Electronics repair benches put down solder paste and flux from 10 cc cartridges, and a bare plunger tires the thumb and gives uneven doses. We need a hand-worked paste dispensing syringe, sold with its own empty barrel and one needle.

1. Volume: 100,000 a year.
2. It empties 10 mL from one filling. The thumb's reach must not grow as the paste runs down.
3. It also takes stock 10 cc cartridges: 18.5 to 18.7 mm outside, with a two-eared flange about 34 by 22 mm and 3 mm thick. Our barrel has the same outside. Cartridges change without tools.
4. The outlet takes Luer lock needles to ISO 80369-7. We supply a 20 gauge, half-inch one. Its hub has a 6% socket, 4.29 mm at the mouth, and lugs 7.8 mm across.
5. One hand holds and doses. A single squeeze can give 0.8 mL, and the grip at its start spans no more than 60 mm over the tool.
6. Fine control: 1 mm of thumb movement gives no more than 0.08 mL.
7. A 20 N thumb press puts at least 3 bar on the paste, down to the last of it.
8. It survives 6.9 bar against a blocked needle.
9. Flow stops when the thumb lets go. Backing off must not draw air in through the needle.
10. With the needle on, it is never longer than 230 mm in use. Empty, it weighs no more than 60 g.
11. The user can see how much paste is left. Wetted parts stand paste, flux and wiping with alcohol.
12. The maker is an injection moulder that assembles by hand. Its moulds have no unscrewing cores.

The designer's answer:

**What the paste asks of the thumb**

The cartridge's outside is fixed at about 18.6 mm. A wall of about 1.5 mm leaves a 15.6 mm bore, with an area of 191 mm². Ten millilitres is then 52 mm of piston travel.

At 3 bar the piston needs 0.3 × 191 = 57 N. A thumb straight on a plunger would carry all of that, nearly three times the 20 N allowed, so the tool must multiply force.

The blocked needle sets the strength. A pressure of 6.9 bar is 126 to 136 N along the bore. I estimate seal drag at 5 N at the back and 25 N at the front, still to be tested. The worst thrust is 126 + 25 = 151 N, at the front.

**A lever for the dose, a screw for the travel**

A lever that multiplies by three and covers the whole 52 mm would move the thumb about 160 mm. The dose and the long travel therefore need separate mechanisms.

A ratcheted rod could take up the travel, but 1 mm teeth would set steps of 0.19 mL, and it needs a pawl and a spring. A screw can be set anywhere. An M6 thread moves 1 mm a turn, and its 3.4 degree lead angle doesn't run back under thrust. A bought M6 x 100 bolt serves as the plunger. With the piston at the front, its head still stands 14.5 mm clear of the lever's boss, so fingers can turn it.

The lever has no return spring. Turning the bolt against the paste makes the nut climb and swings the handle out for the next dose. For 0.8 mL that takes 4.1 turns at the back of the bore and 4.4 at the front, with the other hand.

**The hinge goes on the far side**

The handle lies beside the barrel, so that fingers and thumb close on each other. If the hinge were on the handle's side, squeezing would lift the plunger. With the hinge on the opposite side, the same squeeze drives it down.

The hinge stands 20 mm from the barrel's axis. That puts the inner face of its 8 mm wide lug at 16 mm, just outside the collar's rim, which reaches 14.4 mm.

**Where the leverage stops**

The thumb's hollow is centred 82 mm below the plunger's pivot, which gives 82 / 20 = 4.1 to 1. To hold 3 bar at the front against 25 N of drag, the ratio must be 4.0, with the thumb at 80 mm. A handle that stopped at 78 mm, beside the barrel's straight part, would have its hollow at 61.5 mm and leave only 2.0 bar there. This one is 98.5 mm long. It ends 3 mm past the nozzle, beside the needle's hub and 20 mm above the needle's tip.

**Keeping the bolt aimed at the piston**

A nut fixed in the lever would tip the bolt with it. At the 12.6 degrees needed for 0.8 mL at the front of the bore, a point 60 mm down would swing 13 mm sideways, which the bore can't allow. The nut is therefore a bought steel cross dowel, 10 x 12 mm, that swivels in the lever. A slot 6.6 mm wide lets the lever rise at least 25 degrees past the bolt, and the bolt keeps the dowel in place.

**A piston that is pushed and never pulled**

A piston fixed to the plunger would suck in air when the bolt is backed off. Instead, a nylon pusher with a 10.8 mm ball nose rests in the piston's open cup. It turns and rocks there, and lifts away freely.

The piston is LDPE with two 16.0 mm wiper lips. An O-ring would add a piece and a groove. A ring on the cup's floor, 3.9 to 8.1 mm across, takes the thrust: 151 N / 40 mm² = 3.8 MPa.

**A barrel that leaves its mould**

The barrel is clarified PP, so the paste shows through. Its bore narrows from 15.9 to 15.3 mm, a draft of 0.25 degrees a side, so that the polished core draws. The lips take up the change, at the price of more drag near the front.

The lock's internal thread has the standard's 25 degree flanks and a 7.1 mm crest, where 7.2 at most is allowed. It catches the needle's lugs by 0.35 mm a side. A thread soft enough to strip off a plain core, with a 7.35 mm crest and 45 degree flanks, would miss the standard and catch them by only 0.22 mm. This one is moulded on a loose core, which leaves the mould with the barrel and is unscrewed by hand at the bench. The thread's two ribs run right into the lock's floor, so that they don't block the core on its way out. The sealing cone keeps its 6% taper and 3.97 mm tip.

**The load's way back to the hinge**

The barrel hangs by its flange in a closed collar, whose bore is 18.9 mm at its tightest. The collar's bracket carries the hinge lug. Collar, lever and pin are PA6-GF30.

At 151 N of thrust the thumb gives 37 N. It bends the lever's short leg with 37 × 82 = 3,000 N·mm. The cored section has a modulus of about 65 mm³, so the stress is about 46 MPa. At the blend into the boss I estimate a local peak near 90 MPa, to be tested.

The pin carries √(151² + 37²) = 155 N. Its 3.75 mm body sees about 35 MPa in bending, and its tail about 32 MPa at a sharp shoulder, which can double it. A loose steel pin would need separate retention. This one has a 3 mm tail that is heat staked behind one cheek of the fork.

**Six moulds and three bought items**

At 100,000 a year, moulds suit all six made pieces:

- Collar and lever part on their middle planes. Slides form the collar's bore and the lever's slot, fork and pockets. The pockets avoid solid lumps and save mass.
- The pin lies in the parting face and is gated at its tail, so that the fibres run along it.
- The pusher parts at the ball's widest line.
- The piston has each lip whole in one mould half, so that no seam crosses a sealing edge.
- The barrel needs two splits for its outside, and the loose core for its lock.

Bolt, dowel and needle are bought.

**Putting it together**

1. Drop the barrel into the collar and press in the piston.
2. Slide the dowel into the lever and run the bolt through it. Then screw the pusher onto the bolt's tip, since it can't pass the dowel.
3. Lower this group into the barrel, with the fork over the lug.
4. Push the pin through and stake its tail.
5. Twist on the needle.

**Check against the brief**

1. Volume: not shown. Every made piece is moulded, and the rest is stock, but one shift of 2,000 hours a year must make 50 tools an hour. The hand time for assembly and the barrel's loose core has to be worked out.
2. Capacity: met. The travel is 61.6 mm, or about 11.7 mL, and the screw keeps the handle in the same place.
3. Cartridges: the fit is met, with at least 0.2 mm of clearance on the diameter. Back off the bolt, swing the lever over and lift the barrel out. This can take 62 turns on a 10 mm head, which is slow. How the ball sits in stock pistons is to be tested.
4. Luer lock: met. The cone has its taper, and the lock thread has the standard's crest and flanks. How hard a needle can be twisted before its lugs ride over is to be tested.
5. Squeeze: dose and span are met. For 0.8 mL the span from the barrel's far side is about 49 mm at the hollow and 57 mm over the handle's end. The other hand turns the screw between squeezes; whether that still counts as one-handed dosing must be asked of the buyer.
6. Fine control: met. At the hollow, with the piston at the back where the bore is widest, it is 0.048 mL per millimetre with the handle down and about 0.054 at the start of a 0.8 mL squeeze.
7. Pressure: to be tested. 20 N gives 82 N of thrust with the handle down. After the estimated drag, that is 3.9 bar at the back and (82 − 25) / 183 = 0.31 MPa, or 3.1 bar, at the front. This leaves only 82 − 0.3 × 183 = 27 N for drag, and a raised handle falls short of 3 bar there if the thumb pushes straight at the barrel instead of square to the handle: it gives about 2.6 bar at the start of a 0.8 mL squeeze. Both must be tried before the lever's mould is cut, and for the straight push the hollow must go down to about 90 mm, or the front drag fall to 72 − 55 = 17 N.
8. Blocked needle: missed. The sums hold for leg and pin (up to 64 MPa, where damp PA6-GF30 breaks at about 100), piston seat (3.8 MPa, where LDPE yields at about 9) and barrel wall (4.1 MPa of hoop stress and 37 × 74 / 300 = 9 MPa of bending by the fingers, where PP yields at about 30). The lever's blend and the lock thread need proof. Nothing limits a harder thumb. It could shoot the needle off or burst a stock cartridge, so the lever must give way, unbroken, before the paste passes 6.9 bar. How it can hold at 20 N on the hollow and still yield by 126 / 4.1, or about 30 N, has to be worked out.
9. Stopping: the limit on air is met, since the free pusher can't pull the piston back. Letting go removes the thrust, but any after-ooze is to be tested. To feed by the screw alone, the user must hold the lever down.
10. Size and mass: met, at 207 mm with the bolt right back, about 217 mm with the lever fully raised as well, and 54 g. Bolt and dowel are about half the mass.
11. Visibility: met by the clear barrel. PP, LDPE and stainless steel stand wiping with alcohol. Long contact with fluxes is to be tested.
12. Shop: met. No core unscrews in the mould. The lock's loose core is unscrewed by hand, which adds labour to every barrel. The bore's small draft must be proved on the first shots.

The model that follows still lacks the limit on a hard thumb. I won't release it before that is in.

design.py (build123d, millimetres) builds the pieces and their assembly, and ends with product, the parts list, where each made piece names the folder of its shop programs. Its other words: bodies: what moves as one, the first standing still; joins: how the copies of a body hold; joints: a tree, each at 0 in the pose drawn; after: joints that move first; holds_by: the pair that keeps a setting, or hand, or load; flexible: thin and springy; stops: copies that meet at the end of a range; loops: pins that close a linkage; followers: pushed along until they touch; order: each copy with the way it comes from, and how far; show: about six seconds of the product at work; stands: false if it is held, hung or bolted down; set: formed after fitting; comes_out: pulls right out; along: threaded on before the wire is fixed; yearly: how many are made in a year; spec: the ratings, loads, sizes and flows of such a product; lead: screwed in along its way; tolerances: datums, sizes and fits that matter, by piece.

FILE: design.py
"""Lever and screw dispenser for solder paste, on a 10 cc syringe."""
from math import asin, cos, degrees, radians, sin, sqrt, tan

from build123d import *


DRAFT, CORE_DRAFT, BLEND, SEAM_H = 1, 0.6, 0.4, 0.1

# Bolt, ISO 4017
BOLT_D, BOLT_PITCH, BOLT_L, BOLT_AF, BOLT_HEAD_H = 6, 1, 100, 10, 4
BOLT_CHAMFER = 0.6 * BOLT_PITCH
BOLT_OUT, BOLT_TURN = 40.5, 55  # as set: from the dowel's axis to the head, and the hexagon's angle

# Cross dowel, a stock furniture nut
DOWEL_D, DOWEL_L, DOWEL_CHAMFER = 10, 12, 0.9
DRIVER_W, DRIVER_DEPTH = 1.5, 1.2  # screwdriver slot in the far end

# Hinge
LOAD_ARM, SEAT_DROP = 20, 7.7  # from the pin to the barrel's axis, and down to the rim
PIN_D, PIN_CHAMFER, PIN_HOLE = 3.75, 0.3, 3.8  # a shoulder rivet, a close fit in the fork's near cheek
PIN_TAIL_D, PIN_HEAD_D, PIN_HEAD_H = 3, 6, 1.2  # its tail is heat staked in the far cheek
LUG_T, LUG_HOLE, FORK_W, FORK_ROOT = 4.2, 3.95, 4.8, 9  # the pin turns in the lug

# Lever
LEVER_W, LEG_H, LEVER_EDGE = 9, 8, 0.8
HANDLE_X, HANDLE_T, HANDLE_L, HANDLE_LEAN = 22.1, 8.6, 98.5, 2
KNEE_R, CROOK_R, TIP_R = 10, 1.5, 1
SCOOP_Z, SCOOP_L, SCOOP_DEPTH = 82, 30, 5  # a hollow for the thumb, its floor
BOSS_D, BOSS_BORE, BOSS_FACE_D, BOSS_BLEND = 16.4, 10.15, 13, 1
SLOT_W, SLOT_LEAN = 6.6, 25  # the bolt's slot is waisted
POCKET_W, POCKET_SKIN = 2.6, 3.5  # cored from the inner side
LEVER_SHUT, LEVER_OPEN = -1.3, 29.8  # on the flange, and against the bolt with all play taken up

# Collar
COLLAR_BORE, COLLAR_D, COLLAR_H, COLLAR_EDGE = 18.9, 23.4, 10.5, 0.8
RIM_D, RIM_T, RIM_EDGE, RIM_SLOPE, SEAM_R = 28.8, 2.8, 1.1, 0.2, 0.3
BRACKET_W, BRACKET_DROP, BRACKET_CUT, BRACKET_WALL = 9, 0.6, 5.6, 2.2
BRACKET_WEB = 3

# Barrel, with the outside of a 10 cc dispensing cartridge
BARREL_D, BORE, BORE_L = 18.6, 15.6, 74  # the bore at half its length
BORE_DRAFT = 0.25  # the polished core needs it, and the piston's lips take it up
MOUTH_CHAMFER = 0.8
FLANGE_L, FLANGE_T, EAR_W, EAR_R = 34.4, 3, 14, 3
FLANGE_W, FLANGE_FLAT = 22, 9
CONE_ANGLE, CONE_WALL, SHOULDER_R = 31, 1.8, 2.5

# Male Luer lock, ISO 80369-7
LUER_TIP, LUER_TAPER, LUER_L, LUER_PROUD, LUER_BORE = 3.97, 0.06, 9, 2.1, 2
LOCK_D, LOCK_END, LOCK_ROOT, LOCK_LEAD, THREAD_TOP, LOCK_FLOOR_R = 10.4, 85.8, 7.9, 5, 0.4, 0.7
LOCK_CREST, THREAD_FLANK = 7.1, 25  # to the standard, on a loose core that is unscrewed by hand

# Piston, with two wiper lips drawn at their free size
LIP_D, LIP_LAND, LIP_T, PISTON_L, PISTON_NOSE_R, WAIST_DEPTH = 16, 0.3, 0.8, 7.5, 7, 0.4
GROOVE_W, GROOVE_DEPTH = 0.8, 1.8  # frees the front lip, which the paste presses on the bore
PISTON_WALL, CUP_SEAT_D, CUP_SEAT_W = 1.1, 6, 2.1  # an open cup, with a stout ring on its floor that takes the pusher's thrust

# Pusher
PUSHER_D, PUSHER_OUT, PUSHER_EDGE = 10.8, 4.4, 0.6
PUSHER_L, NOSE_FLAT = 10, 0.2  # a short ball nose finds the barrel's mouth and rocks in the piston
PUSHER_HOLE, PUSHER_GRIP = 5.6, 7.5  # tight on the thread's crests, with the bolt's tip on the hole's floor

# Needle, a stock dispensing tip: female Luer lock, ISO 80369-7, and a 20 gauge cannula
HUB_MOUTH, HUB_SOCKET_L, HUB_DRAW = 4.29, 7.8, 0.3  # the lock draws the cones this far past their first touch
HUB_RING_D, HUB_RING_H, TAB_SPAN, TAB_W, TAB_H, TAB_FLANK = 6.6, 1.5, 7.8, 3, 0.7, 25
HUB_D, HUB_BODY_L, HUB_NOSE_D, HUB_L = 5.6, 9, 3.2, 16
RIB_STEPS, RIB_T, HUB_TURN = ((6, 10.5), (5, 14.5)), 0.8, 45  # span and end of each step of the ribs
CANNULA_D, CANNULA_BORE, CANNULA_L, CANNULA_OUT = 0.9, 0.6, 17.5, 12.7
BEAD_D, BEAD_H = 1.8, 1.8

# Heights, with the needle's tip on the floor
NOZZLE_END = LOCK_END + LUER_PROUD
HUB_ENGAGED = (HUB_MOUTH - LUER_TIP) / LUER_TAPER + HUB_DRAW
TAB_Z = HUB_ENGAGED - NOZZLE_END - TAB_H  # in the barrel
HUB_Z = CANNULA_OUT + HUB_L
SEAT_Z = HUB_Z - HUB_ENGAGED + NOZZLE_END
PIVOT_Z = SEAT_Z + SEAT_DROP
PUSHER_Z = PIVOT_Z + BOLT_OUT - BOLT_L + PUSHER_GRIP
PISTON_Z = PUSHER_Z - PUSHER_OUT
BALL_DEPTH = PUSHER_L + NOSE_FLAT - PUSHER_D / 2
BALL_Z = PUSHER_Z - BALL_DEPTH

SLOPE, CORE_SLOPE, BORE_SLOPE, CONE_SLOPE, FLANK_SLOPE = (tan(radians(angle)) for angle in (DRAFT, CORE_DRAFT, BORE_DRAFT, CONE_ANGLE, THREAD_FLANK))
BORE_FRONT, BORE_REAR = BORE - BORE_L * BORE_SLOPE, BORE + BORE_L * BORE_SLOPE
UP, DOWN = (Align.CENTER, Align.CENTER, Align.MIN), (Align.CENTER, Align.CENTER, Align.MAX)
CHEEK_Y = FORK_W / 2 - (2 * LEG_H - LOAD_ARM * sin(radians(SLOT_LEAN))) * CORE_SLOPE  # the fork's inner faces, at the pin


def corner(sketch, at):
    return sketch.vertices().sort_by_distance(at)[0]


def draft_sides(part):
    """Draft on all walls that stand on the middle plane."""
    draft(part.faces().filter_by(Axis.Y, reverse=True), Plane.XZ, DRAFT)


def handle_point(depth, down):
    """(x, z) in the lever: `depth` behind the handle's inner face, `down` below the dowel."""
    return -HANDLE_X - depth + (down - LEG_H / 2) * tan(radians(HANDLE_LEAN)), -down


def bolt_slot():
    """Upper half of the waisted slot: upright on the hinge's side, leaning on the handle's, where it stops the bolt."""
    reach, lean = BOSS_D / 2 + 1, radians(SLOT_LEAN)
    upright = [((SLOT_W / 2 + up * sin(lean)) / cos(lean), up) for up in (0, reach)]
    with BuildPart() as slot:
        with BuildSketch(Plane.XZ):
            Polygon(*upright, (-BOLT_D / 2 - reach * SLOPE, reach), (-BOLT_D / 2, 0), align=None)
        extrude(amount=SLOT_W / 2, both=True)
        draft(slot.faces().filter_by(Axis.Y), Plane.XY, -DRAFT)
        fillet(slot.edges().filter_by(Plane.XY, reverse=True), BOLT_D / 2)
    return Rot(0, -SLOT_LEAN, 0) * slot.part


def fork_gap():
    with BuildPart() as gap:
        with BuildSketch(Plane.XY.offset(-2 * LEG_H)):
            with Locations((FORK_ROOT, 0)):
                RectangleRounded(LOAD_ARM, FORK_W, 1, align=(Align.MIN, Align.CENTER))
        extrude(amount=2.5 * LEG_H, taper=CORE_DRAFT)
    return Rot(0, -SLOT_LEAN, 0) * gap.part


def lever_pockets():
    """A channel along the inner side of leg and handle, and a pocket in the handle's end."""
    deep, ramp = HANDLE_T - POCKET_SKIN, tan(radians(SLOT_LEAN - 2 * HANDLE_LEAN))
    roof, mouth, floor_end = LEG_H / 2 - POCKET_SKIN, LEG_H / 2 + 1, SCOOP_Z - SCOOP_L / 2 - 1
    channel = [(deep, -roof), (deep, floor_end), (-0.5, floor_end + (deep + 0.5) / ramp)]
    end = [(-0.5, SCOOP_Z + 3), (deep - 0.5, HANDLE_L - 3), (deep - 2, HANDLE_L + 1), (-1, HANDLE_L + 1), (-1, mouth)]
    with BuildPart() as pockets:
        with BuildSketch(Plane.XZ) as side:
            Polygon((1 - BOSS_D / 2, -mouth), (-2 - BOSS_D / 2, roof), *(handle_point(*at) for at in channel + end), align=None)
            fillet(corner(side, handle_point(*channel[0])), KNEE_R - POCKET_SKIN)
        extrude(amount=POCKET_W / 2, both=True)
        draft(pockets.faces().filter_by(Axis.Y), Plane.YZ.offset(-HANDLE_X), -2 * DRAFT)
        long_edges = pockets.edges().filter_by(Axis.Y, reverse=True)
        fillet([edge for edge in long_edges if edge.center().X < 0.5 - HANDLE_X or edge.center().Z > -LEG_H / 2], BLEND)
    return pockets.part


def make_lever():
    top = LEG_H / 2
    knee, crook = handle_point(HANDLE_T, -top), handle_point(0, top)
    tip_out, tip_in = handle_point(HANDLE_T, HANDLE_L), handle_point(0, HANDLE_L)
    scoop_top, scoop_end = (handle_point(HANDLE_T, SCOOP_Z + way * SCOOP_L / 2) for way in (-1, 1))
    with BuildPart() as lever:
        # Short leg and handle, with the hollow for the thumb
        with BuildSketch(Plane.XZ) as side:
            with BuildLine():
                Polyline((LOAD_ARM, top), knee, scoop_top)
                ThreePointArc(scoop_top, handle_point(HANDLE_T - SCOOP_DEPTH, SCOOP_Z), scoop_end)
                Polyline(scoop_end, tip_out, tip_in, crook, (LOAD_ARM, -top))
                ThreePointArc((LOAD_ARM, -top), (LOAD_ARM + top, 0), (LOAD_ARM, top))
            make_face()
            for at, radius in ((knee, KNEE_R), (crook, CROOK_R), (scoop_top, KNEE_R), (tip_in, TIP_R), (tip_out, TIP_R), (scoop_end, TIP_R)):
                fillet(corner(side, at), radius)
        extrude(amount=LEVER_W / 2)
        draft_sides(lever)
        fillet(lever.faces().sort_by(Axis.Y)[0].edges(), LEVER_EDGE)
        # Boss round the dowel
        with BuildSketch():
            with BuildLine():
                crown, face = (BOSS_D / 2, 0), (BOSS_FACE_D / 2, -DOWEL_L / 2)
                Bezier(crown, (BOSS_D / 2 - DOWEL_L / 2 * SLOPE, -DOWEL_L / 2), face, weights=[1, 2, 1])
                Polyline(face, (0, -DOWEL_L / 2), (0, 0), crown)
            make_face()
        revolve(axis=Axis.Y)
        fillet([edge for edge in lever.edges(Select.NEW) if edge.center().Y < -BLEND], BOSS_BLEND)
        # Seam down the handle's back
        with BuildSketch(Plane.XZ):
            offset(side.sketch_local, SEAM_H)
            with Locations((-HANDLE_X - LEVER_EDGE / 2, top - KNEE_R)):
                Rectangle(HANDLE_T, HANDLE_L - KNEE_R + top - TIP_R, align=Align.MAX, mode=Mode.INTERSECT)
        extrude(amount=2 * SEAM_H)
        # Bores, slots and pockets
        Cone(BOSS_BORE / 2, BOSS_BORE / 2 + DOWEL_L * CORE_SLOPE, DOWEL_L, rotation=(90, 0, 0), align=UP, mode=Mode.SUBTRACT)
        mirror(about=Plane.XZ)
        with Locations(Location((LOAD_ARM, 0, 0), (90, 0, 0))):
            Cylinder(PIN_HOLE / 2, LEVER_W, align=UP, mode=Mode.SUBTRACT)
            Cylinder(PIN_TAIL_D / 2, LEVER_W, align=DOWN, mode=Mode.SUBTRACT)
        add([bolt_slot(), Rot(0, 180, 0) * bolt_slot(), fork_gap(), lever_pockets()], mode=Mode.SUBTRACT)
    return lever.part


def bracket_outline(inset=0):
    back, top, foot = LOAD_ARM + LEG_H / 2 - inset, -BRACKET_DROP - inset, inset - COLLAR_H
    cut = BRACKET_CUT - inset * (2 - sqrt(2))
    return (0, foot), (back - cut, foot), (back, foot + cut), (back, top), (0, top)


def collar_bore():
    return Cone(COLLAR_BORE / 2, COLLAR_BORE / 2 + COLLAR_H * CORE_SLOPE, COLLAR_H, align=DOWN, mode=Mode.PRIVATE)


def make_collar():
    ring, rim = COLLAR_D / 2, RIM_D / 2
    with BuildPart() as collar:
        # Bracket, recessed at both sides
        with BuildSketch(Plane.XZ) as bracket:
            Polygon(*bracket_outline(), align=None)
            fillet(bracket.vertices().filter_by(lambda v: v.X > 0), TIP_R)
        extrude(amount=BRACKET_W / 2)
        draft_sides(collar)
        fillet(collar.faces().sort_by(Axis.Y)[0].edges(), BLEND)
        with BuildSketch(Plane.XZ.offset(BRACKET_W / 2)) as recess:
            Polygon(*bracket_outline(BRACKET_WALL), align=None)
            fillet(recess.vertices(), COLLAR_EDGE)
        extrude(amount=(BRACKET_WEB - BRACKET_W) / 2, taper=3 * DRAFT, mode=Mode.SUBTRACT)
        fillet(collar.faces().filter_by(Axis.Y).sort_by(Axis.Y)[1].edges(), BLEND)
        # Hinge lug
        with BuildSketch(Plane.XZ) as lug:
            with Locations((LOAD_ARM, SEAT_DROP)):
                Circle(LEG_H / 2)
                Rectangle(LEG_H, SEAT_DROP + BRACKET_WALL, align=(Align.CENTER, Align.MAX))
                Circle(LUG_HOLE / 2, mode=Mode.SUBTRACT)
            with Locations((0, -BRACKET_DROP)):
                Rectangle(LOAD_ARM, 1, align=(Align.MIN, Align.MAX))
            fillet(corner(lug, (LOAD_ARM - LEG_H / 2, -BRACKET_DROP)), CROOK_R)
        extrude(amount=LUG_T / 2)
        mirror(about=Plane.XZ)
        # Ring, rim and the seam opposite the bracket
        with BuildSketch(Plane.XZ) as section:
            Polygon((0, -COLLAR_H), (ring, -COLLAR_H), (ring, -RIM_T - RIM_SLOPE), (rim, -RIM_T), (rim, 0), (0, 0), align=None)
            fillet(section.vertices().group_by(Axis.X)[-1], RIM_EDGE)
            fillet(corner(section, (ring, -COLLAR_H)), COLLAR_EDGE)
            fillet(corner(section, (ring, -RIM_T)), BLEND)
        revolve(axis=Axis.Z)
        with Locations((-ring, 0, COLLAR_EDGE - COLLAR_H)):
            Cylinder(SEAM_R, COLLAR_H - RIM_T, align=UP)
        add(collar_bore(), mode=Mode.SUBTRACT)
    return collar.part


def pin_body():
    with BuildPart() as body:
        with Locations((0, 0, -CHEEK_Y)):
            Cylinder(PIN_D / 2, LEVER_W / 2 + CHEEK_Y, align=UP)
        chamfer(body.edges().sort_by(Axis.Z)[-1], PIN_CHAMFER)
    return body.part


def make_pin():
    with BuildPart() as pin:
        add(pin_body())
        Cylinder(PIN_TAIL_D / 2, LEVER_W / 2, align=DOWN)
        with Locations((0, 0, -LEVER_W / 2)):
            Cylinder(PIN_HEAD_D / 2, PIN_HEAD_H, align=DOWN)
        fillet(pin.edges().sort_by(Axis.Z)[0], PIN_HEAD_H - BLEND)
    return pin.part


def make_dowel():
    with BuildPart() as dowel:
        Cylinder(DOWEL_D / 2, DOWEL_L)
        chamfer(dowel.edges().filter_by(GeomType.CIRCLE), DOWEL_CHAMFER)
        Cylinder(BOLT_D / 2, DOWEL_L, rotation=(0, 90, 0), mode=Mode.SUBTRACT)  # tapped M6
        with Locations((0, 0, -DOWEL_L / 2)):
            Box(DRIVER_W, DOWEL_L, 2 * DRIVER_DEPTH, mode=Mode.SUBTRACT)
    return dowel.part


def make_bolt():
    with BuildPart() as bolt:
        with BuildSketch():
            RegularPolygon(BOLT_AF / 2, 6, major_radius=False)
        extrude(amount=BOLT_HEAD_H)
        Cone(BOLT_AF / 2 + BOLT_HEAD_H * sqrt(3), BOLT_AF / 2, BOLT_HEAD_H, align=UP, mode=Mode.INTERSECT)
        Cylinder(BOLT_D / 2, BOLT_L, align=DOWN)
        chamfer(bolt.edges().sort_by(Axis.Z)[0], BOLT_CHAMFER)
    return bolt.part


def make_pusher():
    with BuildPart() as pusher:
        Cone(PUSHER_D / 2, PUSHER_D / 2 - BALL_DEPTH * SLOPE, BALL_DEPTH, align=DOWN)
        fillet(pusher.edges().sort_by(Axis.Z)[-1], PUSHER_EDGE)
        with Locations((0, 0, -BALL_DEPTH)):
            Sphere(PUSHER_D / 2, arc_size2=0, align=DOWN)
        split(bisect_by=Plane.XY.offset(-PUSHER_L))
        # Cored hole, with a lead-in for the bolt
        hole = PUSHER_HOLE / 2
        with BuildSketch(Plane.XZ) as section:
            floor = (hole - PUSHER_GRIP * CORE_SLOPE, -PUSHER_GRIP)
            Polygon((0, 0), (0, -PUSHER_GRIP), floor, (hole, -BOLT_CHAMFER), (hole + BOLT_CHAMFER, 0), align=None)
            fillet(corner(section, floor), BLEND / 2)
        revolve(axis=Axis.Z, mode=Mode.SUBTRACT)
    return pusher.part


def piston_cone(radius, wall=0):
    """(r, z) on the piston's cone, outside, or `wall` further in."""
    return radius, -PISTON_L - (BORE / 2 - radius) * CONE_SLOPE + wall / cos(radians(CONE_ANGLE))


def make_piston():
    lip, cone, seat = LIP_D / 2, radians(CONE_ANGLE), CUP_SEAT_D / 2
    waist, lip_in, groove = lip - WAIST_DEPTH, lip - LIP_T, GROOVE_DEPTH - PISTON_L
    rim = lip_in - WAIST_DEPTH - GROOVE_W
    nose = piston_cone(PISTON_NOSE_R * sin(cone))
    apex = (0, nose[1] - PISTON_NOSE_R * (1 - cos(cone)))
    # The ring's top is a cone that touches the pusher's ball
    drop = sqrt(PUSHER_D**2 - CUP_SEAT_D**2) / 2
    high, low = ((seat + out, BALL_Z - PISTON_Z - drop + out * seat / drop) for out in (CUP_SEAT_W / 2, -CUP_SEAT_W / 2))
    ring = [piston_cone(high[0] + 0.1, PISTON_WALL), high, low, piston_cone(low[0] - 0.1, PISTON_WALL)]
    with BuildPart() as piston:
        with BuildSketch(Plane.XZ) as section:
            with BuildLine():
                RadiusArc(apex, nose, -PISTON_NOSE_R)
                front = [piston_cone(rim), (rim + 0.1, groove), (rim + GROOVE_W, groove), (lip_in, -PISTON_L)]
                Polyline(nose, *front, (lip, -PISTON_L), (lip, LIP_LAND - PISTON_L))
                ThreePointArc((lip, LIP_LAND - PISTON_L), (waist, -PISTON_L / 2), (lip, -LIP_LAND))
                cup = [(waist - PISTON_WALL, groove + PISTON_WALL), (rim - LIP_T, groove + PISTON_WALL), piston_cone(rim - LIP_T - 0.1, PISTON_WALL)]
                Polyline((lip, -LIP_LAND), (lip, 0), (lip_in, 0), *cup, *ring, (0, apex[1] + PISTON_WALL), apex)
            make_face()
            fillet([corner(section, at) for at in (*front[:3], *cup, ring[0], ring[-1])], LIP_T / 3)
        revolve(axis=Axis.Z)
    return piston.part


def cone_point(radius, wall=0):
    """(r, z) on the barrel's cone, inside, or `wall` further out."""
    return radius, -BORE_L - (BORE / 2 - radius) * CONE_SLOPE - wall


def lock_widening(z):
    """The lock's root and crest have their sizes under the hub's tabs, and their radii grow by this toward the mouth."""
    return (TAB_Z - z) * CORE_SLOPE


def lock_thread():
    """Two right-hand ribs, turned so that the hub's tabs bear on their rear flanks. They run into the lock's floor, so that the core unscrews."""
    base = THREAD_TOP + (LOCK_ROOT + BLEND / 2 - LOCK_CREST) * FLANK_SLOPE
    start = base / 2 + BLEND - LOCK_END
    root, crest = (d / 2 + lock_widening(start) for d in (LOCK_ROOT + BLEND / 2, LOCK_CREST))
    climb = TAB_Z - THREAD_TOP / 2 - (TAB_SPAN - LOCK_CREST) / 2 * FLANK_SLOPE - start
    turn = HUB_TURN + degrees(asin(TAB_W / LOCK_CREST)) - 360 * climb / LOCK_LEAD
    with BuildPart() as thread:
        with BuildLine() as path:
            Helix(LOCK_LEAD, LUER_L - LUER_PROUD - BLEND, root, center=(0, 0, start), cone_angle=-CORE_DRAFT)
        with BuildSketch(Plane.XZ):
            Polygon((root, start - base / 2), (root, start + base / 2), (crest, start + THREAD_TOP / 2), (crest, start - THREAD_TOP / 2), align=None)
        sweep(path=path.line, is_frenet=True)
    return [Rot(0, 0, turn + half) * thread.part for half in (0, 180)]


def barrel_bore():
    """Outlet, cone, bore and mouth."""
    throat, mouth = cone_point(LUER_BORE / 2 + LUER_L * SLOPE), BORE_REAR / 2
    with BuildPart() as bore:
        with BuildSketch(Plane.XZ) as section:
            Polygon((0, FLANGE_T), (0, -NOZZLE_END), (LUER_BORE / 2, -NOZZLE_END), throat, cone_point(BORE_FRONT / 2),
                    (mouth, FLANGE_T - 2 * MOUTH_CHAMFER), (mouth + MOUTH_CHAMFER, FLANGE_T), align=None)
            fillet(corner(section, throat), BLEND)
        revolve(axis=Axis.Z)
    return bore.part

def make_barrel():
    shoulder, lock_end = cone_point(BARREL_D / 2, CONE_WALL), (LOCK_D / 2, -LOCK_END)
    lock_root = cone_point(LOCK_D / 2 + LUER_L * SLOPE, CONE_WALL)
    with BuildPart() as barrel:
        # Flange with two ears
        with BuildSketch() as flange:
            half = [(FLANGE_W / 2, -FLANGE_FLAT / 2), (FLANGE_W / 2, FLANGE_FLAT / 2), (EAR_W / 2, FLANGE_L / 2), (-EAR_W / 2, FLANGE_L / 2)]
            Polygon(*half, *((-x, -y) for x, y in half), align=None)
            fillet(flange.vertices(), EAR_R)
        extrude(amount=FLANGE_T, taper=DRAFT)
        fillet(barrel.faces().sort_by(Axis.Z)[-1].edges(), BLEND)
        # Tube, lock collar, and the shoulder with its seam
        with BuildSketch(Plane.XZ) as outside:
            Polygon((0, 0), (0, -LOCK_END), lock_end, lock_root, shoulder, (BARREL_D / 2, 0), align=None)
            for at, radius in ((shoulder, SHOULDER_R), (lock_root, BLEND), (lock_end, BLEND)):
                fillet(corner(outside, at), radius)
        revolve(axis=Axis.Z)
        with Locations((0, 0, SHOULDER_R / 2 - BORE_L)):
            Torus(BARREL_D / 2, SEAM_H)
        # Luer nozzle and thread
        floor = (0, 0, LUER_L - NOZZLE_END)
        with Locations(floor):
            Cone(*(LOCK_ROOT / 2 + lock_widening(up - NOZZLE_END) for up in (0, LUER_L)), LUER_L, align=DOWN, mode=Mode.SUBTRACT)
            Cone(LUER_TIP / 2, (LUER_TIP + LUER_TAPER * LUER_L) / 2, LUER_L, align=DOWN)
        fillet(barrel.faces().filter_by(Plane.XY).sort_by_distance(floor)[0].edges(), LOCK_FLOOR_R)
        add(lock_thread())
        add(barrel_bore(), mode=Mode.SUBTRACT)
    return barrel.part

def make_hub():
    body, nose, seat = HUB_D / 2, HUB_NOSE_D / 2, CANNULA_D / 2
    with BuildPart() as hub:
        # Ring with two tabs
        with BuildSketch(Plane.XZ):
            Polygon((0, 0), (0, -TAB_H - TAB_SPAN / 2 * tan(radians(TAB_FLANK))), (TAB_SPAN / 2, -TAB_H), (TAB_SPAN / 2, 0), align=None)
        revolve(axis=Axis.Z)
        Box(TAB_SPAN + 1, TAB_W, HUB_L, mode=Mode.INTERSECT)
        Cylinder(HUB_RING_D / 2, HUB_RING_H, align=DOWN)
        # Four stepped grip ribs, and the body
        for span, end in RIB_STEPS:
            with BuildSketch():
                for angle in (0, 90):
                    Rectangle(span, RIB_T, rotation=angle)
            extrude(amount=-end)
        with BuildSketch(Plane.XZ) as section:
            neck, shoulder = (nose + 0.1, -HUB_BODY_L - 1), (body - HUB_BODY_L * LUER_TAPER / 2, -HUB_BODY_L)
            Polygon((0, 0), (0, -HUB_L), (nose, -HUB_L), neck, shoulder, (body, 0), align=None)
            fillet([corner(section, at) for at in ((nose, -HUB_L), shoulder)], BLEND)
        revolve(axis=Axis.Z)
        # Luer socket, funnel and the cannula's seat
        with BuildSketch(Plane.XZ):
            Polygon((0, 0), (0, -HUB_L), (seat, -HUB_L), (seat, CANNULA_L - HUB_Z),
                    ((HUB_MOUTH - LUER_TAPER * HUB_SOCKET_L) / 2, -HUB_SOCKET_L), (HUB_MOUTH / 2, 0), align=None)
        revolve(axis=Axis.Z, mode=Mode.SUBTRACT)
    return hub.part


def make_cannula():
    with BuildPart() as cannula:
        with BuildSketch():
            Circle(CANNULA_D / 2)
            Circle(CANNULA_BORE / 2, mode=Mode.SUBTRACT)
        extrude(amount=CANNULA_L)
    return cannula.part


def make_adhesive():
    with BuildPart() as bead:
        Cone(CANNULA_D / 2 + 0.1, BEAD_D / 2, BEAD_H, align=DOWN)
        Hole(CANNULA_D / 2)
    return bead.part


if __name__ == "__main__":
    assembly = Compound(children=[
        Location((0, 0, SEAT_Z), (0, 0, 90)) * make_collar(),  # Collar-1
        Location((0, 0, PIVOT_Z), (0, 0, 90)) * make_lever(),  # Lever-1
        Location((0, LOAD_ARM, PIVOT_Z), (0, 90, 0)) * make_pin(),  # Hinge pin-1
        Location((0, 0, PIVOT_Z), (0, 90, 0)) * make_dowel(),  # Cross dowel-1
        Location((0, 0, PIVOT_Z + BOLT_OUT), (0, 0, BOLT_TURN)) * make_bolt(),  # Bolt-1
        Location((0, 0, PUSHER_Z)) * make_pusher(),  # Pusher-1
        Location((0, 0, PISTON_Z)) * make_piston(),  # Piston-1
        Location((0, 0, SEAT_Z), (0, 0, 90)) * make_barrel(),  # Barrel-1
        Location((0, 0, HUB_Z), (0, 0, 90 + HUB_TURN)) * make_hub(),  # Needle hub-1
        Location((0, 0, 0)) * make_cannula(),  # Cannula-1
        Location((0, 0, CANNULA_OUT)) * make_adhesive(),  # Adhesive-1
    ])

# The screw feeds from the pusher on the boss to the piston at the bore's end.
# Against the paste it cocks the lever: 5.5 turns give a swing of 16 degrees, and a dose of 1 mL.
TURN = 360 / BOLT_PITCH
FEED_BACK = PIVOT_Z - BOSS_D / 2 - PUSHER_Z
FEED_ON = PISTON_Z - PISTON_L - (SEAT_Z - BORE_L)
DOSE_SWING = 16
DOSE_TURN = LOAD_ARM * sin(radians(DOSE_SWING)) * TURN
NEEDLE = "blunt dispensing needle, Luer lock, 20 gauge x 1/2 inch"

product = {
    "name": "Lever and screw paste dispensing syringe",
    "yearly": 100000,
    "pieces": {
        "Collar": {"folder": "collar", "material": "PA6-GF30", "finish": "#f4f3f8 plastic"},
        "Lever": {"folder": "lever", "material": "PA6-GF30", "finish": "#f4f3f8 plastic"},
        "Hinge pin": {"folder": "hinge_pin", "material": "PA6-GF30", "finish": "#f4f3f8 plastic", "set": True},
        "Cross dowel": {"bought": f"slotted furniture cross dowel M{BOLT_D}, {DOWEL_D} x {DOWEL_L}, yellow zinc", "material": "steel", "finish": "brass", "grams": 5,
                        "threads": [{"male": False, "d": BOLT_D, "pitch": BOLT_PITCH, "from": [DOWEL_D / 2, 0, 0], "to": [-DOWEL_D / 2, 0, 0]}]},
        "Bolt": {"bought": f"ISO4017 M{BOLT_D}x{BOLT_L}", "finish": "zinc steel"},
        "Pusher": {"folder": "pusher", "material": "PA6", "finish": "white plastic"},
        "Piston": {"folder": "piston", "material": "LDPE", "finish": "white plastic", "flexible": True},  # only its lips give
        "Barrel": {"folder": "barrel", "material": "PP", "finish": "clear"},
        "Needle hub": {"bought": NEEDLE, "material": "PP", "finish": "#d98cb8 clear plastic", "grams": 0.15},
        "Cannula": {"bought": NEEDLE, "material": "stainless steel 304", "finish": "stainless steel", "grams": 0.05},
        "Adhesive": {"bought": NEEDLE, "material": "epoxy", "finish": "white plastic", "grams": 0.002},
    },
    "bodies": {"frame": ["Collar-1", "Barrel-1"], "lever": ["Lever-1", "Hinge pin-1"], "dowel": ["Cross dowel-1"],
               "screw": ["Bolt-1", "Pusher-1"], "piston": ["Piston-1"], "needle": ["Needle hub-1", "Cannula-1", "Adhesive-1"]},
    "joins": [
        ["Hinge pin-1", "Lever-1", "stake"],
        ["Pusher-1", "Bolt-1", "press"],  # screwed home in its plain hole, where the crests bed in the nylon
        ["Barrel-1", "Collar-1", "rests"],  # a slip fit: it hangs by its flange, and lifts out once the lever is swung back
    ],
    "joints": [
        # The range in use; with the bolt backed off to its stop, the lever swings on to 200 degrees for loading
        {"name": "squeeze", "type": "hinge", "on": "frame", "moves": "lever", "at": [0, LOAD_ARM, PIVOT_Z], "axis": [-1, 0, 0],
         "range": [LEVER_SHUT, LEVER_OPEN], "holds_by": "hand"},
        {"name": "swivel", "type": "hinge", "on": "lever", "moves": "dowel", "at": [0, 0, PIVOT_Z], "axis": [-1, 0, 0],
         "range": [-SLOT_LEAN - DRAFT, -LEVER_SHUT]},
        # The bolt turns at any swing, but has its whole range only with the lever down
        {"name": "feed", "type": "screw", "on": "dowel", "moves": "screw", "at": [0, 0, PIVOT_Z], "axis": [0, 0, -1], "pitch": BOLT_PITCH,
         "range": [-FEED_BACK * TURN, FEED_ON * TURN], "after": {"squeeze": 0}},
        {"name": "piston", "type": "slide", "on": "frame", "moves": "piston", "at": [0, 0, PISTON_Z], "axis": [0, 0, -1],
         "range": [-FEED_BACK, FEED_ON], "after": {"squeeze": 0}},
        {"name": "needle", "type": "screw", "on": "frame", "moves": "needle", "at": [0, 0, HUB_Z], "axis": [0, 0, -1], "pitch": LOCK_LEAD,
         "range": [0, 270], "comes_out": True, "holds_by": ["Needle hub-1", "Barrel-1"]},
    ],
    # The nose only rests in the cup, where the paste's back pressure seats it; backed off, it lifts away and the piston stays
    "loops": [{"between": ["piston", "screw"], "type": "slot", "at": [0, 0, BALL_Z], "axis": [1, 0, 0], "along": [0, 0, 1]}],
    "followers": [{"joint": "piston", "between": ["Piston-1", "Pusher-1"], "toward": -1}],
    "stops": [{"joint": "squeeze", "at": LEVER_SHUT, "between": ["Lever-1", "Barrel-1"]},
              {"joint": "squeeze", "at": LEVER_OPEN, "between": ["Bolt-1", "Lever-1"]},
              {"joint": "feed", "at": -FEED_BACK * TURN, "between": ["Pusher-1", "Lever-1"]},
              {"joint": "piston", "at": FEED_ON, "between": ["Piston-1", "Barrel-1"]}],
    "order": [
        {"put": ["Collar-1"]},
        {"put": ["Barrel-1"], "from": [0, 0, 1], "travel": 100},
        {"put": ["Piston-1"], "from": [0, 0, 1], "travel": 80},
        {"group": "drive", "steps": [
            {"put": ["Lever-1"]},
            {"put": ["Cross dowel-1"], "from": [1, 0, 0], "travel": 15},
            {"put": ["Bolt-1"], "from": [0, 0, 1], "travel": 70},
            {"put": ["Pusher-1"], "from": [0, 0, -1], "travel": 30}]},
        {"put": ["@drive"], "from": [0, 0, 1], "travel": 90},
        {"put": ["Hinge pin-1"], "from": [1, 0, 0], "travel": 20},
        {"put": ["Needle hub-1", "Cannula-1", "Adhesive-1"], "from": [0, 0, -1], "travel": 10, "lead": LOCK_LEAD, "at": [0, 0, HUB_Z]},
    ],
    "show": [{"move": {"feed": DOSE_TURN, "squeeze": DOSE_SWING}, "seconds": 2}, {"move": {"squeeze": 0}, "seconds": 1},
             {"move": {"feed": 2 * DOSE_TURN, "squeeze": DOSE_SWING}, "seconds": 2}, {"move": {"squeeze": 0}, "seconds": 1}],
    "stands": False,
    # The Luer cone's band, ISO 80369-7
    "tolerances": {"Barrel": {"features": [{"at": [(LUER_TIP + LUER_TAPER * LUER_PROUD) / 2, 0, -LOCK_END], "size": [-0.04, 0.05]}]}},
    "spec": {
        "size": [None, None, 163], "grams": 54,
        "work": [{"drive": "squeeze", "by": "finger", "out": "piston", "travel": 9, "newtons": 60},
                 {"drive": "feed", "by": "finger", "out": "piston", "travel": 53, "newtons": 60}],
        "loads": [{"in": "Barrel-1", "bar": 6.9}, {"joint": "piston", "newtons": 132}, {"joint": "squeeze", "newtons": 35}],
        # The paste runs on from the hub through the cannula's bore, and leaves at its tip
        "flows": [{"of": "solder paste", "bar": 6.9, "in": [0, 0, PISTON_Z - 2 * PISTON_L], "out": [0, 0, HUB_Z - HUB_SOCKET_L], "bore": 0.55}],
    },
}
